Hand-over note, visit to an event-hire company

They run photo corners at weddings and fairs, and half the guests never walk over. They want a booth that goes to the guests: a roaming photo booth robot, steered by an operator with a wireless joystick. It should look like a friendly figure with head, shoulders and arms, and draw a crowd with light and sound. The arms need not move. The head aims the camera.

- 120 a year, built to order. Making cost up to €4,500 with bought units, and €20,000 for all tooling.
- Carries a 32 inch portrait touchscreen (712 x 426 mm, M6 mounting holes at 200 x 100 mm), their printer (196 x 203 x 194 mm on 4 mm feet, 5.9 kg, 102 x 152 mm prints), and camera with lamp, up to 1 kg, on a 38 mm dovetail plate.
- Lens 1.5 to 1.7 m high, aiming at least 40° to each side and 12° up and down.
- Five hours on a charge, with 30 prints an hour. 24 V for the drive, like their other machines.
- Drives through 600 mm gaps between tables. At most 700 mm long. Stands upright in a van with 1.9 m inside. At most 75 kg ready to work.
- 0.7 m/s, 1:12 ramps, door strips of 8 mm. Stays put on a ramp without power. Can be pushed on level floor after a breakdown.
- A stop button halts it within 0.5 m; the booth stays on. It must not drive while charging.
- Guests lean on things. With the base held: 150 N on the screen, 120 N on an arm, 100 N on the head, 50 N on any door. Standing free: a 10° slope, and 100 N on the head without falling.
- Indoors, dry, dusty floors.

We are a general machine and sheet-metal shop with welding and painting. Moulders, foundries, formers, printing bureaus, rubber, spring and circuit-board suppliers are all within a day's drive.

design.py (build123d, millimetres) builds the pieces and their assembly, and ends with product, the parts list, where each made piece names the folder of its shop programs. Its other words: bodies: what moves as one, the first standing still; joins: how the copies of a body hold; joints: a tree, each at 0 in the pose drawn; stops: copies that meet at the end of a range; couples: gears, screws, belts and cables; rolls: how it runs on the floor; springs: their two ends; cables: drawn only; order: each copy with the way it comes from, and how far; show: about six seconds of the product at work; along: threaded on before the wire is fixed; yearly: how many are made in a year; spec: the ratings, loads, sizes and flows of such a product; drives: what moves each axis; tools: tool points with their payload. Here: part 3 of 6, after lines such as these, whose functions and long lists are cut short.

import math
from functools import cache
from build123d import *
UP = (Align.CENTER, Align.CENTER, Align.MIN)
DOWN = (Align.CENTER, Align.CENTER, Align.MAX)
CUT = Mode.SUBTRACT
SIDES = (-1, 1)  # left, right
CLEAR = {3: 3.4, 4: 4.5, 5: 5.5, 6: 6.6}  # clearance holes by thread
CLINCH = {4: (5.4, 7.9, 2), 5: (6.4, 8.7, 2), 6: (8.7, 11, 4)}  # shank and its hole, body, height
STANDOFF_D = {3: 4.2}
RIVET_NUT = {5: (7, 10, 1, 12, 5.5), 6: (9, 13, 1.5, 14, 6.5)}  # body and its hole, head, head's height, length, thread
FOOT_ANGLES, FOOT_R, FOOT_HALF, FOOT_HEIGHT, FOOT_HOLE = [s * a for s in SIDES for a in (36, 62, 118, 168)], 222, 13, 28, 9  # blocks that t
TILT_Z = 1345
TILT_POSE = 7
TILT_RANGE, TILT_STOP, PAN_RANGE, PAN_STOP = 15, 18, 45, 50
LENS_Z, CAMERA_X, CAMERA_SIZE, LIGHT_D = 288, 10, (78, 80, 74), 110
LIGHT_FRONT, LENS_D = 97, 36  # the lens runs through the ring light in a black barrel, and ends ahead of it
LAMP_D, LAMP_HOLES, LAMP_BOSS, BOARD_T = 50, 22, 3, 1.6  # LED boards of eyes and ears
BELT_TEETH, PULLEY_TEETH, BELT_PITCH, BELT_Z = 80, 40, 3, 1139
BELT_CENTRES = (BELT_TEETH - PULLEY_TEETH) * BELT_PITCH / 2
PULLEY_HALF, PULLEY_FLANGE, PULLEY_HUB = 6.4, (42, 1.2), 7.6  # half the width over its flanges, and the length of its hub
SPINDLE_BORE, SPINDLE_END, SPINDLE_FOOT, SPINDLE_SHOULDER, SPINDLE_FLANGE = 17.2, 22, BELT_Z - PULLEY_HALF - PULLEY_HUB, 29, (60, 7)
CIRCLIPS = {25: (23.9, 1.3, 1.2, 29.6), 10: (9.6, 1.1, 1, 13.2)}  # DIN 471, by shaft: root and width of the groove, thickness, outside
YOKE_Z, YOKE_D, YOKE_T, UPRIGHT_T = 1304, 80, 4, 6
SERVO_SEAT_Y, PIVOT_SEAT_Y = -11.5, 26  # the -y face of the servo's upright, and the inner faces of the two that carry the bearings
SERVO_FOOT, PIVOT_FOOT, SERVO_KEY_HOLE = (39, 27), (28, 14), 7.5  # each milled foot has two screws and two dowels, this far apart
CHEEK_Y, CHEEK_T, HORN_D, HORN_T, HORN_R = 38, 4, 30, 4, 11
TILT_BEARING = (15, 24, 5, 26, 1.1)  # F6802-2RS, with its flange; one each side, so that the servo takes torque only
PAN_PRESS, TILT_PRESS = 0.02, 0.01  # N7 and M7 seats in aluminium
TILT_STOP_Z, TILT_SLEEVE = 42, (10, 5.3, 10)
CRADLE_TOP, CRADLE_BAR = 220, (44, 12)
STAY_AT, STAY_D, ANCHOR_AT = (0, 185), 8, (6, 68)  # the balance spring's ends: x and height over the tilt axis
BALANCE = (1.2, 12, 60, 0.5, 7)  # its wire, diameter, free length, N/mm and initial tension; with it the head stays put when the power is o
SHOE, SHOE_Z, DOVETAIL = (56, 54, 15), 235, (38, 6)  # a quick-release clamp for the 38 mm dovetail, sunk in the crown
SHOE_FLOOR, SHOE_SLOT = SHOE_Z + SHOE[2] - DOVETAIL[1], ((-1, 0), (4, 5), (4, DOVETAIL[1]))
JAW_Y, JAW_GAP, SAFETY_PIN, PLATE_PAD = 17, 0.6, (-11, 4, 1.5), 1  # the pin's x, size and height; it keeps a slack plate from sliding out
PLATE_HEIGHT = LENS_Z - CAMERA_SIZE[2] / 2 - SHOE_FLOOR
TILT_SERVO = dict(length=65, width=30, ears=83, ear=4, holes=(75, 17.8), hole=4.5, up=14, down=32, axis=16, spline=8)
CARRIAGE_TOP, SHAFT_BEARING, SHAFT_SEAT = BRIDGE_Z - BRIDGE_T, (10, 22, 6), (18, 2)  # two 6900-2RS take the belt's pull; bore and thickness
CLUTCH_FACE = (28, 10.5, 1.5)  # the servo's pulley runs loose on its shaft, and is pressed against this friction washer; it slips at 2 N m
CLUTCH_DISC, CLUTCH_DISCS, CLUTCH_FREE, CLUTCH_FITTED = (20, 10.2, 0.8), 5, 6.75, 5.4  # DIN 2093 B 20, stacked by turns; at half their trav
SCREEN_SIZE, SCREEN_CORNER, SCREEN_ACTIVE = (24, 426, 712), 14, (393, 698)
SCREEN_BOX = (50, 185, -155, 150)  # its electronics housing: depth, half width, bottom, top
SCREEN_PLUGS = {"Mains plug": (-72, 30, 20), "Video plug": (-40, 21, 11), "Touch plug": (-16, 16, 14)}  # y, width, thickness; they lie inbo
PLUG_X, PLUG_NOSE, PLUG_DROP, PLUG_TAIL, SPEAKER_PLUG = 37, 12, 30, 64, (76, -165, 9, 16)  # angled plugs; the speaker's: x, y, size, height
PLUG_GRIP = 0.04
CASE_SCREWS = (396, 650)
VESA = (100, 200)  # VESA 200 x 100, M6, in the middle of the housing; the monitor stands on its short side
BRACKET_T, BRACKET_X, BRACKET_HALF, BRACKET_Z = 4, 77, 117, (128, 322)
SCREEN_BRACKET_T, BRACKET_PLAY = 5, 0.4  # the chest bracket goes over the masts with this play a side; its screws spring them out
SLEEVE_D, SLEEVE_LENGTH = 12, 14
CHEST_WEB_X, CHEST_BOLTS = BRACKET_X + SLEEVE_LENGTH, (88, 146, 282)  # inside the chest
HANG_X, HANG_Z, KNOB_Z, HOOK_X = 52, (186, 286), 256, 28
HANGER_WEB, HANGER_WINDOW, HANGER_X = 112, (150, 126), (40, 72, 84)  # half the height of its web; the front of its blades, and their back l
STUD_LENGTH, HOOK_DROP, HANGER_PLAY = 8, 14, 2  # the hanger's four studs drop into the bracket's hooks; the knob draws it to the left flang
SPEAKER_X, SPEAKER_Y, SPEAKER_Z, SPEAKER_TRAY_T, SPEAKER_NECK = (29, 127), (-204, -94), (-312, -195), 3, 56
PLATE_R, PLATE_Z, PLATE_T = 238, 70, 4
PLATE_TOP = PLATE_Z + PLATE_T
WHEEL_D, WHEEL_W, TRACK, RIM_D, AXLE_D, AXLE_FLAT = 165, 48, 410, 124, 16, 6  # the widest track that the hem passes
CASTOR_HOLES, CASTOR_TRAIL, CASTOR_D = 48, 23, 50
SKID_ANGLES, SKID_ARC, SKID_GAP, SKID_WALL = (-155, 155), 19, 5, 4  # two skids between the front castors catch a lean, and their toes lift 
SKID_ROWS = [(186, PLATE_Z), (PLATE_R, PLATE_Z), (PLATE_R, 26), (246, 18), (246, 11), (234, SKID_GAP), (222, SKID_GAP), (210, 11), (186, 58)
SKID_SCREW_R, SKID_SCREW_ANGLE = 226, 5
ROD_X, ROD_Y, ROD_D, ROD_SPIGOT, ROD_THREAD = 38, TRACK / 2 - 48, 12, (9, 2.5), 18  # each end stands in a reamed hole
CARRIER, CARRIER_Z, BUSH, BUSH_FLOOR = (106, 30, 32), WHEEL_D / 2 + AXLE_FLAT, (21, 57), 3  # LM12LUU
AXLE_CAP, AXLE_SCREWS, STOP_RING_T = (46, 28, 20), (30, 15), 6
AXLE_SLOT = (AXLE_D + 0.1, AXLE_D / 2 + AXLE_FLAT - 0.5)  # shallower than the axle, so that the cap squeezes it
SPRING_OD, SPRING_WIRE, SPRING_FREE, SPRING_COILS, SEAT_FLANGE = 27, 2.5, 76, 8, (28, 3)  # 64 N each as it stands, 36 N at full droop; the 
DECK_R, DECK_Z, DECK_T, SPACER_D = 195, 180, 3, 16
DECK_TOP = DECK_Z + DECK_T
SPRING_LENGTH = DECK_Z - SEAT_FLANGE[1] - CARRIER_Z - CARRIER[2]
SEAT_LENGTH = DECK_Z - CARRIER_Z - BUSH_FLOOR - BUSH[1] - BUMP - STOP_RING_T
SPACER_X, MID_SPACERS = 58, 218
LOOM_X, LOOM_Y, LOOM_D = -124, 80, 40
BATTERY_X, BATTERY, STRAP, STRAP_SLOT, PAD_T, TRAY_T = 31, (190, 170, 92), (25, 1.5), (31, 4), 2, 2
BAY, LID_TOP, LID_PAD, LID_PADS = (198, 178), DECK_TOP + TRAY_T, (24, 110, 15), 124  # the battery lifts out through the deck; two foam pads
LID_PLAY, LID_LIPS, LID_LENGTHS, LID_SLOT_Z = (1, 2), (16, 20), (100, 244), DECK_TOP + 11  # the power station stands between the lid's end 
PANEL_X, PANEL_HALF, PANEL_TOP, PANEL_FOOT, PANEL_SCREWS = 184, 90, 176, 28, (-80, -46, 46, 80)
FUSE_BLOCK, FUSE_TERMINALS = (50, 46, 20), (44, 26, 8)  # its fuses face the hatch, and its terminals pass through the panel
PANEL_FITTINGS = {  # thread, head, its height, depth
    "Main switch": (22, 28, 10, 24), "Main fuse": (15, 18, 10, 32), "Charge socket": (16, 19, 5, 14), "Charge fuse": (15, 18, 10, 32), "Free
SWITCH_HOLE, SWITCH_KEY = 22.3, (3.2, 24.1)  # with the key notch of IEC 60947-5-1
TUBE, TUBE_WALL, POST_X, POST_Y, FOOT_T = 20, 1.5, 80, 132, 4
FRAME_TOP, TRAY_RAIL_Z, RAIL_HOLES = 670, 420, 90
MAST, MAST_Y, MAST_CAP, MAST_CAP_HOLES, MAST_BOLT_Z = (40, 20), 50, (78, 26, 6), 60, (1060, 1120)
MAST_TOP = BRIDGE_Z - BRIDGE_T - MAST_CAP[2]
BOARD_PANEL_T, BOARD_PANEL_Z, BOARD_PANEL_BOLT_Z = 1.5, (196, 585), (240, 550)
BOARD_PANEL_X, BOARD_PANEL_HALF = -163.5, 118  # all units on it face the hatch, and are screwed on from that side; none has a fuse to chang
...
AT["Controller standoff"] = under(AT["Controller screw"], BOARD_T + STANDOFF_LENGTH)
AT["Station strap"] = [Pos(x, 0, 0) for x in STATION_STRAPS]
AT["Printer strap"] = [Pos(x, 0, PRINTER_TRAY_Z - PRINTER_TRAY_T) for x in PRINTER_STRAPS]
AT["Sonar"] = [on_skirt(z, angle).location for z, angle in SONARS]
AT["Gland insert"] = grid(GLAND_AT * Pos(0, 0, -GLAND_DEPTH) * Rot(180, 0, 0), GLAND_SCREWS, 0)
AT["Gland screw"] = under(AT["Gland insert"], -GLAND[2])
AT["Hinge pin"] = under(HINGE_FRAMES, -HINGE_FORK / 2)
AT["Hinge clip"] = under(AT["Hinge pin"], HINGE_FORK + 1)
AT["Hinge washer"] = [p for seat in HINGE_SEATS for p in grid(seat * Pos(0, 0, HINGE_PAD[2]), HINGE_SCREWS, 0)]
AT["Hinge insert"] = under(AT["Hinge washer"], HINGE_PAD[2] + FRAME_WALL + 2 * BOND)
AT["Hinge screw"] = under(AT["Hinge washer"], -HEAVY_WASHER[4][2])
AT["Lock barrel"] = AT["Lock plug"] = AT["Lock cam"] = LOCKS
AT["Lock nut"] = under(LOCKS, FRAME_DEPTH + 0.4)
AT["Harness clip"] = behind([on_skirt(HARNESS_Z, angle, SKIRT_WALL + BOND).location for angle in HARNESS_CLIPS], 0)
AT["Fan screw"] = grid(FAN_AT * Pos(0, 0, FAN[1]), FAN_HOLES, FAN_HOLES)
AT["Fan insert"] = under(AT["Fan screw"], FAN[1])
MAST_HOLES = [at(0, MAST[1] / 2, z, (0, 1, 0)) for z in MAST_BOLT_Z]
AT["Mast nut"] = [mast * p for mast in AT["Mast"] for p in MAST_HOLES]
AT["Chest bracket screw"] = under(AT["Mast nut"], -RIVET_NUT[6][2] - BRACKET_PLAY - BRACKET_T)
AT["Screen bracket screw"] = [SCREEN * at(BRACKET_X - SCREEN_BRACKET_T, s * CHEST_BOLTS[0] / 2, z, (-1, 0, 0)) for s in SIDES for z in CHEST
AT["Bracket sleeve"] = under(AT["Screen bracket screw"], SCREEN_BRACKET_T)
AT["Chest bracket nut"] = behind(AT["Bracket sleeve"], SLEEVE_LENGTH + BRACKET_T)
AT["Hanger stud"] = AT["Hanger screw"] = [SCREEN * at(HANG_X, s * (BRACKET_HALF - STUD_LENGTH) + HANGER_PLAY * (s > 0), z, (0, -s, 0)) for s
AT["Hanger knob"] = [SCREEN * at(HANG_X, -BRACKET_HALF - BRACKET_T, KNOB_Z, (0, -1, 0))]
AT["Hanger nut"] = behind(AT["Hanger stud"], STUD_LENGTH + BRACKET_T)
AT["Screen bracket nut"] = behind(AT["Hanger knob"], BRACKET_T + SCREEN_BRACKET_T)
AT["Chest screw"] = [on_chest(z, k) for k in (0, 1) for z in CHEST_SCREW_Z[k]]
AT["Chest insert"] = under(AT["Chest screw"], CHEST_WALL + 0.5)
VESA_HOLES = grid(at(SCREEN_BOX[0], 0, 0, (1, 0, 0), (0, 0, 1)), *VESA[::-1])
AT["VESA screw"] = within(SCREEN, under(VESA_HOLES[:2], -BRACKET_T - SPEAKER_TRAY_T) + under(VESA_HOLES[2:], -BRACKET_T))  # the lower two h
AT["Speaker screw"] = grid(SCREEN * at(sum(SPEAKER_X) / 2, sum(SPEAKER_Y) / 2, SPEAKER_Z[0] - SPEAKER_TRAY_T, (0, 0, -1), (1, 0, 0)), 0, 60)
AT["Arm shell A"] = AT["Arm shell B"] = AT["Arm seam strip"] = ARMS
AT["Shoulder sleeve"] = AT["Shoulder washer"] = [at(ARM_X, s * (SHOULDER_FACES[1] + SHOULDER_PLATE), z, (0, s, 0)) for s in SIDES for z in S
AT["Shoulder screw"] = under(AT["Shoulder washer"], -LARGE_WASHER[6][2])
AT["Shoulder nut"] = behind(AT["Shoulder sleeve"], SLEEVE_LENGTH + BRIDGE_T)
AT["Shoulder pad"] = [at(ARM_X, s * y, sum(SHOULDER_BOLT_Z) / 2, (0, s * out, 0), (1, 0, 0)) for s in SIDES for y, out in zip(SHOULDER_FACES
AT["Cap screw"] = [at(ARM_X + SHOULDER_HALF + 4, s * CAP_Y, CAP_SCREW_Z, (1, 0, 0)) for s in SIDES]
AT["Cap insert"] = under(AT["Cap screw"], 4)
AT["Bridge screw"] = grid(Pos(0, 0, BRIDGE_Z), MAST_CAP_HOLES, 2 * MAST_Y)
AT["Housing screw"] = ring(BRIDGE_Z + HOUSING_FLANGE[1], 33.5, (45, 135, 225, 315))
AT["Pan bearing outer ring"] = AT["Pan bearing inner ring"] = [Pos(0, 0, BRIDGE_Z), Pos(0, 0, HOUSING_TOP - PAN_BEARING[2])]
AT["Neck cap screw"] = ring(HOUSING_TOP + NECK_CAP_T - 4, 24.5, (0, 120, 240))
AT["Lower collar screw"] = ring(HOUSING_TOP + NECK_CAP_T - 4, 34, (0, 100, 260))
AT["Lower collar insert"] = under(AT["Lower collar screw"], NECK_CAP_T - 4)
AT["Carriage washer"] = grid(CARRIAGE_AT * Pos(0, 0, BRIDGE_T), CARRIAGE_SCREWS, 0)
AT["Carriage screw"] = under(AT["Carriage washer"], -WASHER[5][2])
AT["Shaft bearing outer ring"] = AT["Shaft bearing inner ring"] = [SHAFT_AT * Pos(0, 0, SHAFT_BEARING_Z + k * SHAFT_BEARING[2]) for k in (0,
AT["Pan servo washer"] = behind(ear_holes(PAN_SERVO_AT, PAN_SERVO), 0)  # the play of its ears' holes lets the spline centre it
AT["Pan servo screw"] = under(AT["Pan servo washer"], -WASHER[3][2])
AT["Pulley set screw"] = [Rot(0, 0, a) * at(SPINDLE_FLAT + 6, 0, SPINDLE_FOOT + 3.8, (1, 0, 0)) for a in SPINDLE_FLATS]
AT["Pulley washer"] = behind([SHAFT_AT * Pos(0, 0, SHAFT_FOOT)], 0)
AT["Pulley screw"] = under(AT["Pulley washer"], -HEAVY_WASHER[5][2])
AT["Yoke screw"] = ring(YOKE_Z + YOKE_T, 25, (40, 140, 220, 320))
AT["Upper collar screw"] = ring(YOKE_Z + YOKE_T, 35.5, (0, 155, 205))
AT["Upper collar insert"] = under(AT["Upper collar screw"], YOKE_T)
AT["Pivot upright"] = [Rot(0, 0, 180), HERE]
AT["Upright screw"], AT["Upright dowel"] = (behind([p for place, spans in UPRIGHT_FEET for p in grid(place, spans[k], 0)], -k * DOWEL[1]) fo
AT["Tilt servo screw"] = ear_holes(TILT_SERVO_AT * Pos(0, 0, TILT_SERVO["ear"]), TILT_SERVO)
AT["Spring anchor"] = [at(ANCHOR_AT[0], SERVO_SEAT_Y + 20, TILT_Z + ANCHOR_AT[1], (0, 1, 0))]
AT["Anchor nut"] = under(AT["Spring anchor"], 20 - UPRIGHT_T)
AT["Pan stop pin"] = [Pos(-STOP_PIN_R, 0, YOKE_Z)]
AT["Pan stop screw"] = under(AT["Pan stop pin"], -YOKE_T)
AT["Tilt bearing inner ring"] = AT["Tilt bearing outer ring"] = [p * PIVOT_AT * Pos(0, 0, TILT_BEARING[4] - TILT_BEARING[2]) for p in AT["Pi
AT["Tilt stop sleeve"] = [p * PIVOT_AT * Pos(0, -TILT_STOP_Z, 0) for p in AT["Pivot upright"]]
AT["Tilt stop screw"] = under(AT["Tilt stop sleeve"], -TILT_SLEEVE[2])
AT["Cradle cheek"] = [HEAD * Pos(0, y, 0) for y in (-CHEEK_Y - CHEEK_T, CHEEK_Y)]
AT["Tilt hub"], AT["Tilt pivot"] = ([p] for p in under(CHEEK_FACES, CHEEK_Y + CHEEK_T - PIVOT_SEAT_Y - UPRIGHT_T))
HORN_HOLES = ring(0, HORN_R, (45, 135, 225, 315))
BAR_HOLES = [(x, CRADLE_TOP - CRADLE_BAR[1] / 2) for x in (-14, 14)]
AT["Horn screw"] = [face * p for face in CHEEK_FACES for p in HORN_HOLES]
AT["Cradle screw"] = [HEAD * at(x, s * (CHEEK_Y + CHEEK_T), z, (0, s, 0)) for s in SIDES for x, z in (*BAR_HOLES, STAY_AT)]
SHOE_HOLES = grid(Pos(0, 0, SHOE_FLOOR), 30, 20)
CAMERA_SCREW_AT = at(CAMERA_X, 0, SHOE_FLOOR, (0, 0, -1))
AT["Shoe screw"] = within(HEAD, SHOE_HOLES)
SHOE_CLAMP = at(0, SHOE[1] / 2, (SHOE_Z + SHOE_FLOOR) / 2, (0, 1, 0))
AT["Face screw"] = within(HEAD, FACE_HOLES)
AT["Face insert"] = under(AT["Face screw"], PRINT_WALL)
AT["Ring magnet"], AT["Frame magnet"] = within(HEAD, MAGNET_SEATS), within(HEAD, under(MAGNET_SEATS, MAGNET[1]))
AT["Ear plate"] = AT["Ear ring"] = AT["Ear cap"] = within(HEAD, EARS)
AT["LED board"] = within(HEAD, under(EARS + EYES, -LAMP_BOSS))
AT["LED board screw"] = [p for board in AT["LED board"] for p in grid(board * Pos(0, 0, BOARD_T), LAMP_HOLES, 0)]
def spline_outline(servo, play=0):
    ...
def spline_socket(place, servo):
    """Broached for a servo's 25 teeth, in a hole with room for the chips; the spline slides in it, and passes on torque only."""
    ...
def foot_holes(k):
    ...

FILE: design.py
def make_servo_upright():
    foot, top = YOKE_Z + YOKE_T, TILT_Z + ANCHOR_AT[1] + 8
    with BuildPart() as upright:
        with BuildSketch(Plane.XZ.offset(-SERVO_SEAT_Y)):
            Polygon((-23, foot), (23, foot), (23, top - 18), (13, top), (-13, top), (-23, top - 18), align=None)
            with Locations((0, TILT_Z + TILT_SERVO["length"] / 2 - TILT_SERVO["axis"])):
                Rectangle(TILT_SERVO["width"] + 0.6, TILT_SERVO["length"] + 0.6, mode=CUT)
            with Locations((0, foot)):  # over the spindle's bore
                RectangleRounded(20, 14, 4, mode=CUT)
        extrude(amount=-UPRIGHT_T)
        bores(AT["Tilt servo screw"] + AT["Spring anchor"], 4, 22)
        foot_holes(0)
    return upright.part

def make_pivot_upright():
    foot = YOKE_Z + YOKE_T
    with BuildPart() as upright:
        with BuildSketch(Plane.XZ.offset(-PIVOT_SEAT_Y)):
            Polygon(*((s * x, z) for s in SIDES for x, z in ((18, foot), (18, TILT_Z + 10), (7, TILT_Z + TILT_STOP_Z + 8))[::s]), align=None)
        extrude(amount=-UPRIGHT_T)
        bores([PIVOT_AT], TILT_BEARING[1] - TILT_PRESS, UPRIGHT_T)
        bores(AT["Tilt stop sleeve"][1:], 5, UPRIGHT_T)
        bores(within(AT["Pivot upright"][0], under(AT["Tilt servo screw"][2:], -20)), SERVO_KEY_HOLE, 20)  # the servo's lower screws go in through here, last
        foot_holes(2)
    return upright.part


def pivot_profile():
    """Radius and height over the upright's face."""
    r, face, cheek = TILT_BEARING[0] / 2, TILT_BEARING[4], CHEEK_Y - PIVOT_SEAT_Y - UPRIGHT_T
    return [(r - 0.5, -4), (r, -3.5), (r, face), (r + 1.2, face), (r + 1.2, cheek - HORN_T), (HORN_D / 2, cheek - HORN_T), (HORN_D / 2, cheek), (3.95, cheek), (3.95, cheek + CHEEK_T - 0.5), (3.45, cheek + CHEEK_T)]


def make_tilt_pivot():
    profile = pivot_profile()
    with BuildPart() as pivot:
        revolve(turned([(0, profile[0][1]), *profile, (0, profile[-1][1])]), Axis.Z)
        bores(under(HORN_HOLES, -profile[6][1]), 3, HORN_T)
    return pivot.part


def make_tilt_hub():
    with BuildPart() as hub:
        add(make_tilt_pivot())
        spline_socket(at(0, 0, pivot_profile()[0][1], (0, 0, -1), (1, 0, 0)), TILT_SERVO)
    return hub.part


def make_cradle_cheek():
    with BuildPart() as cheek:
        with BuildSketch(Plane.XZ) as outline:
            Polygon(*((s * x, z) for s in SIDES for x, z in ((16, 0), (14, 14), (26, 34), (26, 54), (22, 90), (22, CRADLE_TOP - 1))[::s]), align=None)
            fillet(outline.vertices().filter_by(lambda v: v.Y > 1), 4)
            Circle(16)
            Circle(4, mode=CUT)
            SlotArc(Edge.make_circle(TILT_STOP_Z, start_angle=90 - TILT_STOP + 0.7, end_angle=90 + TILT_STOP - 0.7), TILT_SLEEVE[0] + 1, mode=CUT)  # it ends against the stop sleeve
            with Locations(Vector(ANCHOR_AT).rotate(Axis.Z, -TILT_POSE)):  # the spring's anchor screw goes in through here
                Circle(5, mode=CUT)
            with Locations(*HORN_HOLES):
                Circle(CLEAR[3] / 2, mode=CUT)
            with Locations(*BAR_HOLES, STAY_AT):
                Circle(CLEAR[4] / 2, mode=CUT)
        extrude(amount=-CHEEK_T)
    return cheek.part


def bar_side_holes():
    return [at(x, s * CHEEK_Y, z, (0, s, 0)) for s in SIDES for x, z in BAR_HOLES]


def make_cradle_bar():
    with BuildPart() as bar:
        block((-CRADLE_BAR[0] / 2, CRADLE_BAR[0] / 2), (-CHEEK_Y, CHEEK_Y), (CRADLE_TOP - CRADLE_BAR[1], CRADLE_TOP))
        bores(SHOE_HOLES, 4, 40)
        tapped(bar_side_holes(), 4, 11)
    return bar.part


def pillar(d, length, thread, depth):
    r = d / 2
    with BuildPart() as rod:
        revolve(turned([(0, 0), (r - 0.5, 0), (r, 0.5), (r, length - 0.5), (r - 0.5, length), (0, length)]), Axis.Z)
        tapped([Pos(0, 0, length), Rot(180, 0, 0)], thread, depth)
    return rod.part


def make_cradle_stay():
    return pillar(STAY_D, 2 * CHEEK_Y, 4, 11)


# ---- Running gear
def make_base_plate():
    with BuildPart() as plate:
        with BuildSketch(Plane.XY.offset(PLATE_Z)):
            Circle(PLATE_R)
            with GridLocations(0, TRACK - WHEEL_W - 8 + 120, 1, 2):
                RectangleRounded(WHEEL_D + 11, 120, 10, mode=CUT)
            with GridLocations(0, 2 * ROD_Y - 24, 1, 2):  # the axle caps and the motors' leads hang through
                RectangleRounded(AXLE_CAP[0] + 6, 84, 5, mode=CUT)
            with Locations((BATTERY_X, 0)):
                RectangleRounded(64, 120, 20, mode=CUT)
        extrude(amount=PLATE_T)
        bores(AT["Castor nut"], CLINCH[6][0], PLATE_T)
        bores(AT["Guide rod"], ROD_SPIGOT[0], PLATE_T)
        bores(AT["Deck spacer"], CLEAR[6], PLATE_T)
        bores(AT["Skirt washer"], FOOT_HOLE, PLATE_T)
        bores(AT["Skid screw"], CLEAR[5], PLATE_T)
        bores(AT["Service panel screw"], CLEAR[4], PLATE_T)
        bores(AT["Battery tray screw"], 4, 10)
    return plate.part


def make_skid():
    inserts, rib = ring(PLATE_Z, SKID_SCREW_R, [s * SKID_SCREW_ANGLE for s in SIDES]), math.degrees(SKID_WALL / SKID_ROWS[0][0])
    (inner, _), (outer, _), *_, (heel, floor), (_, knee) = SKID_ROWS
    with BuildPart() as skid:
        revolve(Rot(0, 0, -SKID_ARC / 2) * turned(SKID_ROWS), Axis.Z, SKID_ARC)
        pocket = [(inner + SKID_WALL, PLATE_Z), (outer - SKID_WALL, PLATE_Z), (outer - SKID_WALL, floor + SKID_WALL), (heel + SKID_WALL, floor + SKID_WALL), (inner + SKID_WALL, knee + SKID_WALL)]
        revolve(Rot(0, 0, rib - SKID_ARC / 2) * turned(pocket), Axis.Z, SKID_ARC - 2 * rib, mode=CUT)
        bosses(inserts, 2 * (outer - SKID_SCREW_R) - SKID_WALL, PLATE_Z - floor)
        insert_holes(inserts, 5)
    return skid.part


def make_wheel_carrier():
    seats = grid(Pos(0, 0, CARRIER[2]), 2 * ROD_X, 0)
    with BuildPart() as carrier:
        with BuildSketch():
            SlotOverall(*CARRIER[:2])
        extrude(amount=CARRIER[2])
        bores(seats, BUSH[0], CARRIER[2] - BUSH_FLOOR)
        chamfer(carrier.edges().filter_by(GeomType.CIRCLE).filter_by(lambda e: e.radius < BUSH[0] / 2 + 1).group_by(Axis.Z)[-1], 0.4)
        bores(seats, ROD_D + 2, CARRIER[2])
        tapped(behind(grid(HERE, *AXLE_SCREWS), 0), 5, 14)
    return carrier.part


def make_axle_cap():
    with BuildPart() as cap:
        with BuildSketch():
            RectangleRounded(*AXLE_CAP[:2], 4)
        extrude(amount=AXLE_CAP[2])
        block((-AXLE_SLOT[0] / 2, AXLE_SLOT[0] / 2), (-20, 20), (AXLE_CAP[2] - AXLE_SLOT[1], AXLE_CAP[2]), CUT)
        bores(grid(Pos(0, 0, AXLE_CAP[2]), *AXLE_SCREWS), CLEAR[5], AXLE_CAP[2])
    return cap.part


def sleeve(outer, inner, length, align=UP):
    with BuildPart() as tube:
        Cylinder(outer / 2, length, align=align)
        Cylinder(inner / 2, length, align=align, mode=CUT)
    return tube.part


def make_stop_ring():
    return sleeve(BUSH[0], ROD_D + 0.4, STOP_RING_T)


def make_wheel_spring():
    return sleeve(SPRING_OD, SPRING_OD - 2 * SPRING_WIRE, SPRING_LENGTH)  # the room that its coils take


def seat_profile():
    (flange, t), stem = SEAT_FLANGE, BUSH[0] / 2
    return [(flange / 2, 0), (flange / 2, t), (stem, t), (stem, SEAT_LENGTH - 0.5), (stem - 0.5, SEAT_LENGTH)]


def make_spring_seat():
    """Its end carries the upper stop ring."""
    profile, bore = seat_profile(), ROD_D / 2 + 0.1
    with BuildPart() as seat:
        revolve(turned([(bore, 0), *profile, (bore, profile[-1][1])]), Axis.Z)
    return seat.part


def make_deck_spacer():
    return pillar(SPACER_D, DECK_Z - PLATE_TOP, 6, 16)


def make_deck():
    with BuildPart() as deck:
        with BuildSketch(Plane.XY.offset(DECK_Z)):
            Circle(DECK_R)
            with Locations((BATTERY_X, 0)):
                RectangleRounded(*BAY, 6, mode=CUT)
        extrude(amount=DECK_T)
        bores(AT["Loom grommet"], LOOM_D, DECK_T)
        bores(AT["Deck screw"] + AT["Frame screw"][4:], CLEAR[6], FOOT_T + DECK_T)
        bores(AT["Frame screw"][:4], ROD_SPIGOT[0], FOOT_T + DECK_T)
    return deck.part


def make_battery_lid():
    """A tray for the power station: its end lips stop it, and its side lips carry the straps."""
    t, z = TRAY_T, DECK_TOP + TRAY_T / 2
    with BuildPart() as lid:
        for k, plane in enumerate((Plane.XZ, Plane.YZ)):
            half, top = (STATION[k] + t) / 2 + LID_PLAY[k], DECK_TOP + LID_LIPS[k]
            extrude(Pos(STATION_X, 0) * (plane * folded([(-half, top), (-half, z), (half, z), (half, top)], t)), LID_LENGTHS[k] / 2, both=True)
        with BuildSketch(Plane.XZ):
            with Locations(*[(x, LID_SLOT_Z) for x in STATION_STRAPS]):
                SlotOverall(*STRAP_SLOT)
        extrude(amount=STATION[1], both=True, mode=CUT)
        bores(AT["Deck screw"], CLEAR[6], t)
    return lid.part


def make_lid_pad():
    with BuildPart() as pad:
        with BuildSketch():
            RectangleRounded(*LID_PAD[:2], 4)
        extrude(amount=LID_PAD[2])
    return pad.part


def make_battery_tray():
    x, z = BATTERY[0] / 2 + 0.5 + TRAY_T / 2, PLATE_TOP + TRAY_T / 2
    with BuildPart() as tray:
        extrude(Plane.XZ * folded([(BATTERY_X - x, z + 22), (BATTERY_X - x, z), (BATTERY_X + x, z), (BATTERY_X + x, z + 22)], TRAY_T), BATTERY[1] / 2 + 13, both=True)
        y = BATTERY[1] / 2 + 0.5 + TRAY_T / 2
        for s in SIDES:  # a lip on each side, between reliefs
            block((BATTERY_X - 28, BATTERY_X + 28), (s * (y - 3 * TRAY_T), s * BATTERY[1]), (PLATE_TOP, PLATE_TOP + TRAY_T), CUT)
        extrude(Plane.YZ.offset(BATTERY_X) * folded([(-y, z + 16), (-y, z), (y, z), (y, z + 16)], TRAY_T), 25, both=True)
        bores(AT["Battery tray screw"], CLEAR[4], TRAY_T)
    return tray.part


def make_battery_pad():
    with BuildPart() as pad:
        with BuildSketch(Plane.XY.offset(BATTERY_Z)):
            with Locations((BATTERY_X, 0)):
                RectangleRounded(BATTERY[0] - 6, BATTERY[1] - 6, 6)
        extrude(amount=-PAD_T)
    return pad.part


def make_service_panel():
    x, z = PANEL_X + TRAY_T / 2, PLATE_TOP + TRAY_T / 2
    with BuildPart() as panel:
        extrude(Plane.XZ * folded([(x, PANEL_TOP), (x, z), (PANEL_X - PANEL_FOOT, z)], TRAY_T), PANEL_HALF, both=True)
        bores(behind(AT["Service panel nut"], TRAY_T), CLINCH[4][0], TRAY_T)
        bores(under([p for p in AT["Castor nut"] if abs(p.position.Y) < PANEL_HALF and 0 < p.position.X < PANEL_X], -TRAY_T), CLINCH[6][1] + 2, TRAY_T)  # over the tail castor's nuts
        bores(AT["Main switch"], SWITCH_HOLE, TRAY_T)
        with Locations(AT["Main switch"][0] * Pos(SWITCH_KEY[1] - SWITCH_HOLE / 2 - 2, 0, 0)):
            Box(4, SWITCH_KEY[0], TRAY_T, align=DOWN, mode=CUT)
        for name, (d, *_) in PANEL_FITTINGS.items():
            bores(AT[name], d + 0.2, TRAY_T)
        with BuildSketch(Plane(AT["Fuse block"][0])):
            RectangleRounded(FUSE_TERMINALS[0] + 2, FUSE_TERMINALS[1] + 2, 2)
        extrude(amount=-TRAY_T, mode=CUT)
    return panel.part


# ---- Frame
def box_tube(plane, w, h, length):
    with BuildSketch(plane) as section:
        RectangleRounded(w, h, 2 * TUBE_WALL)
        RectangleRounded(w - 2 * TUBE_WALL, h - 2 * TUBE_WALL, TUBE_WALL, mode=CUT)
    extrude(section.sketch, length)


def make_frame_foot():
    end, lug = POST_X + 15, ROD_Y - POST_Y
    with BuildPart() as foot:
        with BuildSketch() as outline:
            Polygon(*((s * x, y) for s in SIDES for x, y in ((end, -15), (end, 15), (ROD_X + 10, lug + 12))[::s]), align=None)
            fillet(outline.vertices(), 6)
            with Locations(*[(s * x, y) for s in SIDES for x, y in ((ROD_X, lug), (SPACER_X, 0))]):
                Circle(CLEAR[6] / 2 + 0.2, mode=CUT)
        extrude(amount=FOOT_T)
    return foot.part


# Holes that take no rivet nut let the air out in welding.
RAIL_VENT = [at(0, 0, -TUBE / 2, (0, 0, -1))]


def make_post():
    with BuildPart() as post:
        box_tube(Plane.XY.offset(DECK_TOP + FOOT_T), TUBE, TUBE, FRAME_TOP - DECK_TOP - FOOT_T)
        bores(POST_HOLES, RIVET_NUT[5][0], TUBE_WALL)
    return post.part


def make_side_rail():
    with BuildPart() as rail:
        box_tube(Plane.YZ.offset(TUBE / 2 - POST_X), TUBE, TUBE, 2 * POST_X - TUBE)
        bores(RAIL_SIDE_HOLES, RIVET_NUT[5][0], TUBE_WALL)
    return rail.part


def make_cross_rail():
    with BuildPart() as rail:
        box_tube(Plane.XZ.offset(TUBE / 2 - POST_Y), TUBE, TUBE, 2 * POST_Y - TUBE)
        bores(RAIL_VENT, CLEAR[4], TUBE_WALL)
    return rail.part


def make_mast():
    with BuildPart() as mast:
        box_tube(Plane.XY.offset(FRAME_TOP), *MAST, MAST_TOP - FRAME_TOP)
        bores(MAST_HOLES, RIVET_NUT[6][0], TUBE_WALL)
    return mast.part


def make_mast_cap():
    with BuildPart() as cap:
        with BuildSketch():
            RectangleRounded(*MAST_CAP[:2], 4)
        extrude(amount=MAST_CAP[2])
        bores(grid(Pos(0, 0, MAST_CAP[2]), MAST_CAP_HOLES, 0), 6, MAST_CAP[2])
    return cap.part


def make_printer_tray():
    """It lies on the side rails."""
    front, back = PRINTER_TRAY_X
    with BuildPart() as tray:
        with BuildSketch(Plane.XY.offset(PRINTER_TRAY_Z)) as outline:
            Rectangle(-2 * front, PRINTER_TRAY_WIDTH)
            with Locations(((front + back) / 2, 0)):
                Rectangle(back - front, 2 * PRINTER_TRAY_HALF)
            fillet(outline.vertices(), 5)
        extrude(amount=-PRINTER_TRAY_T)
        strap_slots(PRINTER_STRAPS, PRINTER[1] / 2, PRINTER_TRAY_Z)
        frame_slots(AT["Tray screw"], 5, PRINTER_TRAY_T)
        bores(feet(Pos(PRINTER_X, 0, PRINTER_TRAY_Z), PRINTER), 20.4, PRINTER_TRAY_T)  # the printer's feet drop in
    return tray.part


def make_board_panel():
    """A hat section, whose brims lie on the front of the posts."""
    t, (bottom, top) = BOARD_PANEL_T, BOARD_PANEL_Z
    x, y, brim, tip = BOARD_PANEL_X - t / 2, BOARD_PANEL_HALF - t / 2, -POST_X - TUBE / 2 - RIVET_NUT[5][2] - t / 2, POST_Y + TUBE / 2 + 1
    with BuildPart() as panel:
        extrude(Plane.XY.offset(bottom) * folded([(brim, -tip), (brim, -y), (x, -y), (x, y), (brim, y), (brim, tip)], t), top - bottom, dir=(0, 0, 1))
        frame_slots(AT["Board panel screw"], 5, t)
        bores(AT["Module nut"], CLINCH[4][0], t)
        bores(behind(AT["Controller standoff"], 0), STANDOFF_D[3], t)
    return panel.part


def make_controller_board():
    with BuildPart() as board:
        with BuildSketch():
            RectangleRounded(*CONTROLLER, 3)
            with GridLocations(*CONTROLLER_HOLES, 2, 2):
                Circle(1.6, mode=CUT)
        extrude(amount=BOARD_T)
    return board.part


def make_led_board():
    with BuildPart() as board:
        with BuildSketch():
            Circle(LAMP_D / 2)
            with GridLocations(LAMP_HOLES, 0, 2, 1):
                Circle(1.6, mode=CUT)
        extrude(amount=BOARD_T)
    return board.part


# ---- Screen mount, in the screen's frame
def on_screen(places):
    return within(SCREEN.inverse(), places)


def channel(web_x, tip_x, y, z, t=BRACKET_T):
    """A bent U whose web's outside lies at web_x; y: the outsides of its legs."""
    x, left, right = web_x + math.copysign(t / 2, tip_x - web_x), y[0] + t / 2, y[1] - t / 2
    extrude(Plane.XY.offset(z[0]) * folded([(tip_x, left), (x, left), (x, right), (tip_x, right)], t), z[1] - z[0], dir=(0, 0, 1))


def make_chest_bracket():
    z, half = (CHEST_BOLTS[1] - 14, CHEST_BOLTS[2] + 14), MAST_Y + MAST[1] / 2 + RIVET_NUT[6][2] + BRACKET_PLAY + BRACKET_T
    low, high = (p.position for p in on_screen(AT["Chest bracket screw"][:2]))
    root, tip = CHEST_WEB_X + 24, low.X + 20
    with BuildPart() as bracket:
        channel(CHEST_WEB_X, tip, (-half, half), z)
        with BuildSketch(Plane.XZ):  # its legs taper to the mast
            Polygon((root, z[1]), (root + 14, high.Z + 24), (high.X + 12, high.Z + 12), (tip, low.Z - 12), (tip, z[1]), align=None)
            Polygon((root, z[0]), (tip, z[0]), (tip, low.Z - 12), align=None)
        extrude(amount=100, both=True, mode=CUT)
        bores(on_screen(AT["Chest bracket screw"]), CLEAR[6], BRACKET_T)
        bores(on_screen(AT["Chest bracket nut"]), CLINCH[6][0], BRACKET_T)
    return bracket.part


def make_screen_bracket():
    t, slot, (low, high) = SCREEN_BRACKET_T, SLEEVE_D + 0.4, HANG_Z
    with BuildPart() as bracket:
        channel(BRACKET_X, HOOK_X, (-BRACKET_HALF, BRACKET_HALF), BRACKET_Z, t)
        block((0, SCREEN_BOX[0] + 2), (-200, 200), (BRACKET_Z[0], SCREEN_BOX[3] + HOOK_DROP + 2), CUT)  # it clears the screen's housing
        with BuildSketch(Plane.XZ):  # hooks: in from the edge through a flared mouth, then down
            for z, roof in ((low, HOOK_DROP + slot), (high, BRACKET_Z[1] - high)):
                with Locations((HANG_X, z)):
                    lip, edge = HOOK_DROP - slot / 2, HOOK_X - HANG_X
                    Polygon((slot / 2, 0.2), (slot / 2, roof), (edge, roof), (edge, lip - 3), (-slot / 2 - 5, lip), (-slot / 2, lip), (-slot / 2, 0.2), align=None)
                with Locations((HANG_X, z + 0.2)):
                    Circle(slot / 2)
        extrude(amount=200, both=True, mode=CUT)
        bores(on_screen(AT["Screen bracket screw"]), CLEAR[6], t)
        bores(on_screen(AT["Screen bracket nut"]), CLINCH[6][0], t)
    return bracket.part


def make_screen_hanger():
    """Its web lies on the monitor's housing, and its legs run on up as blades that carry the studs."""
    t, web, (front, low_back, back), housing = BRACKET_T, HANGER_WEB, HANGER_X, SCREEN_BOX[0]
    left, right, root, top = -BRACKET_HALF - t, BRACKET_HALF + t + HANGER_PLAY, housing + t + bend_radius(t), HANG_Z[1] + 16
    with BuildPart() as hanger:
        channel(housing, low_back, (left, right), (-web, web))
        with BuildSketch(Plane.XZ.offset(-left), Plane.XZ.offset(t - right)) as blades:
            Polygon((root, 0), (low_back, 0), (back, web), (back, HANG_Z[0]), (low_back - t, top), (front, top), (front, HANG_Z[0] - 16), (root, SCREEN_BOX[3]), align=None)
            fillet(blades.vertices().group_by(Axis.Y)[-1], 5)
        extrude(amount=t, dir=(0, 1, 0))
        with BuildSketch(Plane.YZ.offset(housing)):
            RectangleRounded(*HANGER_WINDOW, 15)
        extrude(amount=t, mode=CUT)
        bores(under(VESA_HOLES, -t) + on_screen(AT["Hanger knob"]), CLEAR[6], t)
        bores(on_screen(AT["Hanger nut"]), CLINCH[6][0], t)
    return hanger.part


def make_speaker_tray():
    """Its neck lies against the screen's back, steps over the housing, and ends in a tab under the lower VESA screws."""
    t, (left, right), tab = SPEAKER_TRAY_T, SPEAKER_Y, SCREEN_BOX[0] + BRACKET_T
    x, y, z, step = SCREEN_SIZE[0] + t / 2, left - bend_radius(t) - t / 2, SPEAKER_Z[0] - t / 2, SCREEN_BOX[2] - 2 - t / 2
    foot, knee, (ear, eye) = step + 12, -HANGER_WEB - 8, (VESA[0] / 2 + 12, -VESA[1] / 2)
    with BuildPart() as tray:
        extrude(Plane.XZ.offset(-right) * folded([(tab + t / 2, knee), (tab + t / 2, step), (x, step), (x, z), (SPEAKER_X[1], z)], t), SPEAKER_NECK, dir=(0, -1, 0))
        extrude(Plane.YZ.offset(SPEAKER_X[1]) * folded([(y, z + 18), (y, z), (right, z)], t), SPEAKER_X[1] - SPEAKER_X[0] - t, dir=(-1, 0, 0))  # the lip at its end
        with BuildSketch(Plane.YZ.offset(tab)):
            Polygon((right, foot), (-ear, foot), (ear, eye - 12), (ear, eye + 12), (-ear, eye + 12), (right, knee), align=None)
        extrude(amount=t)
        bores(on_screen(AT["VESA screw"][:2]), CLEAR[6], t)
        bores(on_screen(AT["Speaker screw"]), CLEAR[4], t)
    return tray.part

# ---- Bought units, to their catalogue sizes
def make_screen_case():
    depth, half, bottom, top = SCREEN_BOX
    with BuildPart() as case:
        with BuildSketch(Plane.YZ):
            RectangleRounded(*SCREEN_SIZE[1:], SCREEN_CORNER)
        extrude(amount=SCREEN_SIZE[0])
        fillet(case.faces().sort_by(Axis.X)[-1].edges(), 3)
        with BuildSketch(Plane.YZ.offset(SCREEN_SIZE[0])):
            with Locations((0, (bottom + top) / 2)):
                RectangleRounded(2 * half, top - bottom, 8)
        extrude(amount=depth - SCREEN_SIZE[0])
        fillet(case.faces().sort_by(Axis.X)[-1].edges(), 3)
        block((0, 3), *((-v / 2, v / 2) for v in SCREEN_ACTIVE), CUT)
        for y, width, t in SCREEN_PLUGS.values():  # their sockets
            with Locations((PLUG_X, y, bottom)):
                Box(t - 6, width - 6, PLUG_NOSE, align=UP, mode=CUT)
        bosses(grid(at(SCREEN_SIZE[0] + 4, 0, 0, (1, 0, 0), (0, 1, 0)), *CASE_SCREWS), 7, 4)  # the screws of its back
        bores(VESA_HOLES, 6, 12)
    return case.part


def make_screen_plug(name):
    y, width, t = SCREEN_PLUGS[name]
    with BuildPart() as plug:
        with Locations((PLUG_X, y, SCREEN_BOX[2])):
            Box(t, width, PLUG_DROP + t / 2, align=DOWN)
            fillet(plug.edges().filter_by(Axis.Z), 2.5)
            Box(t - 6 + PLUG_GRIP, width - 6 + PLUG_GRIP, PLUG_NOSE, align=UP)
        bosses([at(PLUG_TAIL, y, SCREEN_BOX[2] - PLUG_DROP, (1, 0, 0))], t / 2 + 3, PLUG_TAIL - PLUG_X)
    return plug.part


def make_speaker_plug():
    x, y, d, height = SPEAKER_PLUG
    with BuildPart() as plug:
        bosses([Pos(x, y, SPEAKER_Z[1] + height)], d, height)
        bosses([Pos(x, y, SPEAKER_Z[1])], 5.5 + PLUG_GRIP, 9)
    return plug.part


def make_screen_glass():
    with BuildPart() as glass:
        block((0, 3), *((0.1 - v / 2, v / 2 - 0.1) for v in SCREEN_ACTIVE))
    return glass.part


def make_edge_light():
    with BuildPart() as strip:
        with BuildSketch(Plane.YZ.offset(2)):
            RectangleRounded(SCREEN_SIZE[1] + 4, SCREEN_SIZE[2] + 4, SCREEN_CORNER + 2)
            RectangleRounded(SCREEN_SIZE[1] + 0.1, SCREEN_SIZE[2] + 0.1, SCREEN_CORNER + 0.05, mode=CUT)
        extrude(amount=8)
    return strip.part


def speaker_outline(inset):
    with BuildSketch(Plane.XZ.offset(-SPEAKER_Y[0])) as outline:
        with Locations((sum(SPEAKER_X) / 2, sum(SPEAKER_Z) / 2)):
            Rectangle(SPEAKER_X[1] - SPEAKER_X[0] - 2 * inset, SPEAKER_Z[1] - SPEAKER_Z[0] - 2 * inset)
        for x, z, radius in ((1, 1, 30), (0, 1, 8), (0, 0, 4), (1, 0, 4)):
            fillet(outline.vertices().sort_by_distance((SPEAKER_X[x], SPEAKER_Z[z], 0))[0], radius - inset)
    return outline.sketch


def make_speaker_case():
    with BuildPart() as case:
        extrude(speaker_outline(0), SPEAKER_Y[1] - SPEAKER_Y[0], dir=(0, 1, 0))
        extrude(speaker_outline(2), 5, dir=(0, 1, 0), mode=CUT)
        bores(on_screen(under(AT["Speaker screw"], SPEAKER_TRAY_T)), 4, 9)
        bores([Pos(*SPEAKER_PLUG[:2], SPEAKER_Z[1])], 5.5, 9)  # its supply socket
    return case.part


def make_speaker_baffle():
    with BuildPart() as baffle:
        extrude(speaker_outline(2.05), 5, dir=(0, 1, 0))
        with Locations(SPEAKER_FACE):
            Cylinder(35, 3, align=DOWN, mode=CUT)
            Cylinder(30, 3, align=DOWN)
            Cylinder(21, 3, align=DOWN, mode=CUT)
    return baffle.part


def make_speaker_trim():
    with BuildPart() as trim:
        revolve(turned([(30.05, -3), (34.95, -3), (34.95, 0), (32.5, 0.5), (30.05, 0)]), Axis.Z)
    return trim.part


def make_speaker_cone():
    with BuildPart() as cone:
        revolve(turned([(0, -3), (20.95, -3), (20.95, 0), (19, 0.5), (9, -2), (5, -0.8), (0, -0.4)]), Axis.Z)
    return cone.part


def dovetail(*right):
    """A section from its right side's corners: in from the 38 mm width, and up from the shoe's floor."""
    return [(s * (DOVETAIL[0] / 2 - y), SHOE_FLOOR + z) for s in SIDES for y, z in right[::s]]


def shoe_section(y):
    with BuildSketch(Plane.YZ) as section:
        with Locations((sum(y) / 2, SHOE_Z + SHOE[2] / 2)):
            Rectangle(y[1] - y[0], SHOE[2])
        Polygon(*dovetail(*SHOE_SLOT), align=None, mode=CUT)
    extrude(section.sketch, SHOE[0] / 2, both=True)


def make_camera_shoe():
    x, d, height = SAFETY_PIN
    with BuildPart() as shoe:
        shoe_section((-SHOE[1] / 2, JAW_Y))
        block((-SHOE[0], SHOE[0]), (0, JAW_Y), (SHOE_FLOOR, SHOE_Z + SHOE[2]), CUT)
        with Locations(*SHOE_HOLES):
            CounterSinkHole(CLEAR[4] / 2, 4.6, counter_sink_angle=90)
        bosses([Pos(x, 0, SHOE_FLOOR + height)], d, height)
        bores([SHOE_CLAMP], 5, 30)
    return shoe.part


def make_shoe_jaw():
    with BuildPart() as jaw:
        shoe_section((0, SHOE[1] / 2))
        block((-SHOE[0], SHOE[0]), (0, JAW_Y + JAW_GAP), (SHOE_Z, SHOE_FLOOR), CUT)
        bores([SHOE_CLAMP], 5.2, 12)
    return jaw.part


def make_shoe_knob():
    with BuildPart() as knob:  # its grip stands out beyond the camera's side
        revolve(turned([(0, -26), (2.5, -26), (2.5, 0), (4, 0), (4, 17), (8, 18), (8, 33), (7, 34), (0, 34)]), Axis.Z)
        bores(ring(34, 8.5, range(0, 360, 30)), 2.4, 17)
    return knob.part


def make_camera_plate():
    (x, _, pin), height = SAFETY_PIN, PLATE_HEIGHT - PLATE_PAD
    with BuildPart() as plate:
        with BuildSketch(Plane.YZ):
            Polygon(*dovetail((0, 0), (0, 1), (height - 1, height)), align=None)
        extrude(amount=SHOE[0] / 2, both=True)
        with Locations(CAMERA_SCREW_AT):
            CounterSinkHole(3.4, 7.6, counter_sink_angle=90)  # 1/4-20 UNC camera screw
        block((x - 9, x + 9), (-8, 8), (SHOE_FLOOR, SHOE_FLOOR + pin + 0.5), CUT)
    return plate.part


def make_plate_pad():
    with BuildPart() as pad:
        with BuildSketch(Plane.XY.offset(SHOE_FLOOR + PLATE_HEIGHT)):
            RectangleRounded(SHOE[0] - 4, 26, 3)
            with Locations((CAMERA_X, 0)):
                Circle(4, mode=CUT)
        extrude(amount=-PLATE_PAD)
    return pad.part


LENS_AT = at(CAMERA_X - CAMERA_SIZE[0] / 2, 0, LENS_Z, (-1, 0, 0), (0, 1, 0))


def make_camera_body():
    with BuildPart() as camera:
        with Locations((CAMERA_X + 2, 0, LENS_Z)):
            Box(CAMERA_SIZE[0] - 4, *CAMERA_SIZE[1:])
        fillet(camera.edges().filter_by(Axis.X), 5)
        for s in SIDES:  # the seam of its lid, and two screws in each side
            block((CAMERA_X - 35, CAMERA_X + 39), (s * 39.2, s * 41), (LENS_Z + 21, LENS_Z + 22.5), CUT)
            bosses([at(x, s * 41, LENS_Z + 2, (0, s, 0)) for x in (-3, 30)], 6, 2)
        block((CAMERA_X + 39, CAMERA_X + 47), (-6, 6), (LENS_Z - 20, LENS_Z - 12))  # its plug
        bosses([at(CAMERA_X + 51, -30, LENS_Z - 15, (1, 0, 0))], 5, 13)  # the small lever on its back
        bores([at(CAMERA_X, 0, LENS_Z - CAMERA_SIZE[2] / 2, (0, 0, -1))], 6.35, 8)  # 1/4-20 UNC
        add(make_camera_front().moved(LENS_AT), mode=CUT)
    return camera.part


def make_camera_front():
    with BuildPart() as front:
        with BuildSketch():
            RectangleRounded(*CAMERA_SIZE[1:], 5)
        extrude(amount=-4)
        with Locations((0, 0, -4)):  # the sensor block, which slides into the body's grooves
            Box(56, 56, 4, align=DOWN)
            with Locations((0, 0, -4)):
                Box(60, 56, 3, align=DOWN)
        Cylinder(29, 6, align=UP)  # M58 x 0.75 mount
        add(make_camera_lens(), mode=CUT)
    return front.part


def make_camera_lens():
    r, front = LENS_D / 2, LIGHT_FRONT + 1
    with BuildPart() as lens:
        revolve(turned([(0, 0), (14, 0), (14, 2), (12, 2), (12, 6), (r, 6), (r, front), (r - 2, front), (r - 3, front - 2), (0, front)]), Axis.Z)  # with its bayonet
    return lens.part


def make_fill_light_housing():
    r = LIGHT_D / 2
    with BuildPart() as housing:
        revolve(turned([(29, 0), (32, 0), (r - 1, 44), (r - 1, 48), (19, 48), (19, 7), (29, 7)]), Axis.Z)
        add(make_fill_light_diffuser(), mode=CUT)
    return housing.part


def make_fill_light_diffuser():
    r = LIGHT_D / 2
    with BuildPart() as diffuser:
        with BuildSketch(Plane.XZ):
            with BuildLine():
                Polyline((19, 48), (r - 7, 48), (r - 7, 43.5), (r - 4.5, 43.5), (r - 4.5, 45), (r - 5.5, 45), (r - 5.5, 48), (r, 48), (r, 66))  # with its snap rim
                ThreePointArc((r, 66), (44, 87), (22, LIGHT_FRONT))
                Polyline((22, LIGHT_FRONT), (19, LIGHT_FRONT), (19, 48))
            make_face()
        revolve(axis=Axis.Z)
    return diffuser.part


ROD_ENDS = [Pos(0, 0, DECK_Z - PLATE_TOP + ROD_SPIGOT[1]), at(0, 0, -ROD_SPIGOT[1], (0, 0, -1))]


def make_hub_motor_stator():
    with BuildPart() as stator:
        Cylinder(52, 26)
        with PolarLocations(46, 27):
            Box(14, 3, 26, mode=CUT)
        bosses([Pos(0, 0, z) for z in (-13, 21)], 32, 8)  # its two sealed bearings
        bosses([HERE], AXLE_D, TRACK / 2 - ROD_Y + 20)
        block((AXLE_FLAT, AXLE_D), (-9, 9), (-80, ROD_Y + CARRIER[1] / 2 - TRACK / 2), CUT)
        bores([Pos(0, 0, -30)], 8, 40)  # the lead leaves through the axle
        add(make_hub_motor_brake(), mode=CUT)
    return stator.part


def make_hub_motor_brake():
    with BuildPart() as brake:  # springs press its plate on the hub's inner cover, and its coil draws it 0.3 off
        revolve(turned([(17, 3), (38, 3), (38, 0), (36, 0), (36, -15.7), (17, -15.7)]), Axis.Z)
    return brake.part


def make_guide_rod():
    (d, spigot), length, r = ROD_SPIGOT, DECK_Z - PLATE_TOP, ROD_D / 2
    end = [(0, -spigot), (d / 2 - 0.4, -spigot), (d / 2 - 0.01, 0.4 - spigot), (d / 2 - 0.01, 0), (r - 0.3, 0), (r, 0.3)]
    with BuildPart() as rod:
        revolve(turned([*end, *((x, length - z) for x, z in end[::-1])]), Axis.Z)
        tapped(ROD_ENDS, 6, ROD_THREAD)
        for s in SIDES:  # spanner flats, under the spring seat
            block((s * 5, s * r), (-r, r), (length - 16, length - 6), CUT)
    return rod.part


def make_hub_motor_rotor():
    with BuildPart() as rotor:
        Cylinder(RIM_D / 2, WHEEL_W - 2)
        chamfer(rotor.edges().filter_by(GeomType.CIRCLE), 1.5)
        Cylinder(52.5, 32, mode=CUT)
        Cylinder(16.05, 42.2, mode=CUT)
        bores([HERE], AXLE_D + 1, WHEEL_W)
        bosses(behind(ring(-WHEEL_W / 2, 56, range(0, 360, 60)), 0), 6, 2)  # the cover's screws
    return rotor.part


def make_tyre():
    with BuildPart() as tyre:
        Cylinder(WHEEL_D / 2, WHEEL_W)
        fillet(tyre.edges().filter_by(GeomType.CIRCLE), 12)
        Cylinder(RIM_D / 2, WHEEL_W, mode=CUT)
        with Locations((0, 0, -7), (0, 0, 7)):
            Torus(WHEEL_D / 2, 1.5, mode=CUT)
    return tyre.part


CASTOR_AXLE = at(-CASTOR_TRAIL, 0, CASTOR_D / 2 - PLATE_Z, (0, 1, 0))


def make_castor_plate():
    with BuildPart() as plate:
        with BuildSketch():
            RectangleRounded(60, 60, 5)
            with GridLocations(CASTOR_HOLES, CASTOR_HOLES, 2, 2):
                Circle(3.1, mode=CUT)
        extrude(amount=-2)
        revolve(turned([(0, -2), (14.4, -2), (18.4, -5.9), (4, -5.9), (4, -12.2), (5.8, -12.2), (3.6, -14), (0, -14)]), Axis.Z)  # upper race and king pin
    return plate.part


def make_castor_fork():
    with BuildPart() as fork:
        extrude(Plane.YZ * folded([(-13.5, -60), (-13.5, -11), (13.5, -11), (13.5, -60)], 2), 50, both=True)
        with BuildSketch(Plane.XZ):
            Polygon((-20, -10), (-31, -44), (-28, -52), (-19, -52), (20, -18), (20, -10), align=None)
        extrude(amount=20, both=True, mode=Mode.INTERSECT)
        revolve(turned([(0, -10), (20, -10), (18.4, -6), (0, -6)]), Axis.Z)
        bores([HERE], 8.2, 13)
        with Locations(CASTOR_AXLE):
            Cylinder(3, 37)
    return fork.part


def make_castor_wheel():
    with BuildPart() as wheel:
        with Locations(CASTOR_AXLE):
            Cylinder(CASTOR_D / 2, 20)
        fillet(wheel.edges().filter_by(GeomType.CIRCLE), 3)
        with Locations(CASTOR_AXLE):
            Cylinder(7.4, 24.6)
            Cylinder(3.1, 25, mode=CUT)
    return wheel.part


def make_servo_case(servo):
    middle = servo["axis"] - servo["length"] / 2
    with BuildPart() as case:
        with BuildSketch(Plane.XY.offset(-servo["down"])):
            with Locations((middle, 0)):
                RectangleRounded(servo["length"], servo["width"], 1.5)
        extrude(amount=servo["up"] + servo["down"])
        with BuildSketch():
            with Locations((middle, 0)):
                RectangleRounded(servo["ears"], servo["width"], 1.5)
        extrude(amount=servo["ear"])
        bores(under(ear_holes(HERE, servo), -servo["ear"]), servo["hole"], servo["ear"])
        bosses([Pos(0, 0, servo["up"] + 1.6)], 2.2 * servo["spline"], 1.6)
        bores([Pos(0, 0, servo["up"] + 1.6)], servo["spline"] + 0.1, 6)
        bores([Pos(0, 0, servo["up"] - 2)], 2 * servo["spline"] + 0.4, 2.4)
    return case.part


def make_servo_output(servo, end, turn):
    with BuildPart() as output:
        bosses([Pos(0, 0, servo["up"] + 1.6)], servo["spline"], 5.9)
        bosses([Pos(0, 0, servo["up"] - 2.1)], 2 * servo["spline"], 2.2)  # its last gear
        with BuildSketch(Plane.XY.offset(servo["up"] + 1.6)):
            Polygon(*spline_outline(servo), rotation=turn, align=None)
        extrude(amount=end - servo["up"] - 1.6)
        bores([Pos(0, 0, end)], 3, 7)
    return output.part


PULLEY_R = PULLEY_TEETH * BELT_PITCH / (2 * math.pi)


def toothed_pulley(bore, hub):
    """HTD 3M for a 9 mm belt, about the belt's middle."""
    d, t = PULLEY_FLANGE
    with BuildSketch() as teeth:
        Circle(PULLEY_R - 0.4)
        with PolarLocations(PULLEY_R - 0.7, PULLEY_TEETH):
            Circle(1, mode=CUT)
    extrude(teeth.sketch, PULLEY_HALF - t, both=True)
    bosses([Pos(0, 0, PULLEY_HALF), Pos(0, 0, t - PULLEY_HALF)], d, t)
    bosses([Pos(0, 0, -PULLEY_HALF)], hub, PULLEY_HUB)
    Cylinder(bore / 2 + 0.01, 40, mode=CUT)


def make_spindle_pulley():
    with BuildPart() as pulley:
        toothed_pulley(SPINDLE_END, SPINDLE_END + 12)
        bores(within(Pos(0, 0, -BELT_Z), under(AT["Pulley set screw"], -1)), 4, 8)
    return pulley.part


def make_servo_pulley():
    with BuildPart() as pulley:
        toothed_pulley(SHAFT_BEARING[0], CLUTCH_FACE[0])
    return pulley.part


def make_clutch_spring():
    """The stack as fitted, with its discs in one piece."""
    (outside, bore, t), step = CLUTCH_DISC, CLUTCH_FITTED / CLUTCH_DISCS
    with BuildPart() as stack:
        for k in range(CLUTCH_DISCS):
            (low, high), z = (bore / 2, outside / 2)[:: SIDES[1 - k % 2]], k * step
            revolve(turned([(low, z - 0.02), (high, z + step - t), (high, z + step + 0.02), (low, z + t)]), Axis.Z)
    return stack.part


def make_pan_belt():
    with BuildPart() as belt:  # without its teeth
        with BuildSketch():
            with Locations((BELT_CENTRES / 2, 0)):
                SlotCenterToCenter(BELT_CENTRES, 2 * PULLEY_R + 1.6)
                SlotCenterToCenter(BELT_CENTRES, 2 * PULLEY_R - 0.8, mode=CUT)
        extrude(amount=4.5, both=True)
    return belt.part


def make_bearing_inner_ring(bore, outside, width):
    return sleeve(bore + 0.32 * (outside - bore), bore, width)


def make_bearing_outer_ring(bore, outside, width, flange=0, flange_t=0):
    inner, lip = (bore + 0.32 * (outside - bore)) / 2 + 0.03, (outside - 0.3 * (outside - bore)) / 2
    with BuildPart() as outer:  # with balls and seals
        revolve(turned([(lip, 0), (outside / 2, 0), (outside / 2, width), (lip, width), (lip, width - 0.3), (inner, width - 0.3), (inner, 0.3), (lip, 0.3)]), Axis.Z)
        if flange:
            revolve(turned([(lip, width), (flange / 2, width), (flange / 2, width - flange_t), (lip, width - flange_t)]), Axis.Z)
    return outer.part


def make_circlip(d):
    root, _, t, outside = CIRCLIPS[d]
    with BuildPart() as clip:
        with BuildSketch():
            Circle(outside / 2)
            Circle(root / 2, mode=CUT)
            Rectangle(outside, d / 8, align=(Align.MIN, Align.CENTER), mode=CUT)
        extrude(amount=t)
    return clip.part


def make_balance_spring():
    """From the middle of its anchor to the middle of the stay, with a loop round each."""
    length, wire, coil = (SPRING_HEAD - SPRING_FOOT).length, BALANCE[0] / 2, BALANCE[1] / 2
    low, high = 2.02 + wire, STAY_D / 2 + 0.02 + wire
    with BuildPart() as spring:
        revolve(turned([(coil - 2 * wire, 8), (coil, 8), (coil, length - 10), (coil - 2 * wire, length - 10)]), Axis.Z)  # the room that its coils take
        for z, r, end in ((0, low, 8), (length, high, length - 10)):
            with Locations(Location((0, 0, z), (90, 0, 0))):
                Torus(r, wire)
            block((-0.4, 0.4), (-0.4, 0.4), (z + math.copysign(r, end - z), end))
            block((wire - coil, coil - wire), (-0.4, 0.4), (end - 0.4, end + 0.4))
    return spring.part


def eared_case(length, width, height):
    with BuildSketch() as case:
        RectangleRounded(length, width, 3)
    extrude(case.sketch, height)
    with BuildSketch() as ears:
        SlotCenterToCenter(length + 2 * EAR, 11)
    extrude(ears.sketch, EAR_T)
    bores(grid(Pos(0, 0, EAR_T), length + 2 * EAR, 0), CLEAR[4], EAR_T)


def make_module(name):
    length, width, height = MODULES[name]
    with BuildPart() as module:
        eared_case(length, width, height)
        half = min(width / 2 - 4, 9)
        block((-length / 2 + 3, length / 2 - 3), (-half, half), (height, height + 5))  # its keyed sockets
        block((-length / 2 + 4, length / 2 - 4), (1 - half, half - 1), (height + 1, height + 5), CUT)
    return module.part


def make_fuse_block():
    length, width, height = FUSE_BLOCK
    with BuildPart() as fuses:
        eared_case(length, width, height)
        Box(*FUSE_TERMINALS, align=DOWN)
        with Locations((0, 0, height)):
            Box(length - 6, width - 10, 8, align=DOWN, mode=CUT)
            with GridLocations(12, 0, 3, 1):  # its blade fuses
                Box(5, 19, 8, align=DOWN)
    return fuses.part


def make_wheel_driver():
    with BuildPart() as driver:
        Box(*DRIVER, align=UP)
        Box(DRIVER[0], DRIVER_HOLES[1] + 12, EAR_T, align=UP)
        bores(grid(Pos(0, 0, EAR_T), *DRIVER_HOLES), CLEAR[4], EAR_T)
        with Locations((-20, 0, DRIVER[2])), GridLocations(8, 0, 6, 1):  # cooling fins
            Box(4, DRIVER[1], 10, mode=CUT)
        with Locations((28, 0, DRIVER[2])), GridLocations(0, 28, 1, 4):  # plugs: motor and brake, supply, control and stop, motor and brake
            Box(14, 24, 8, align=UP)
    return driver.part
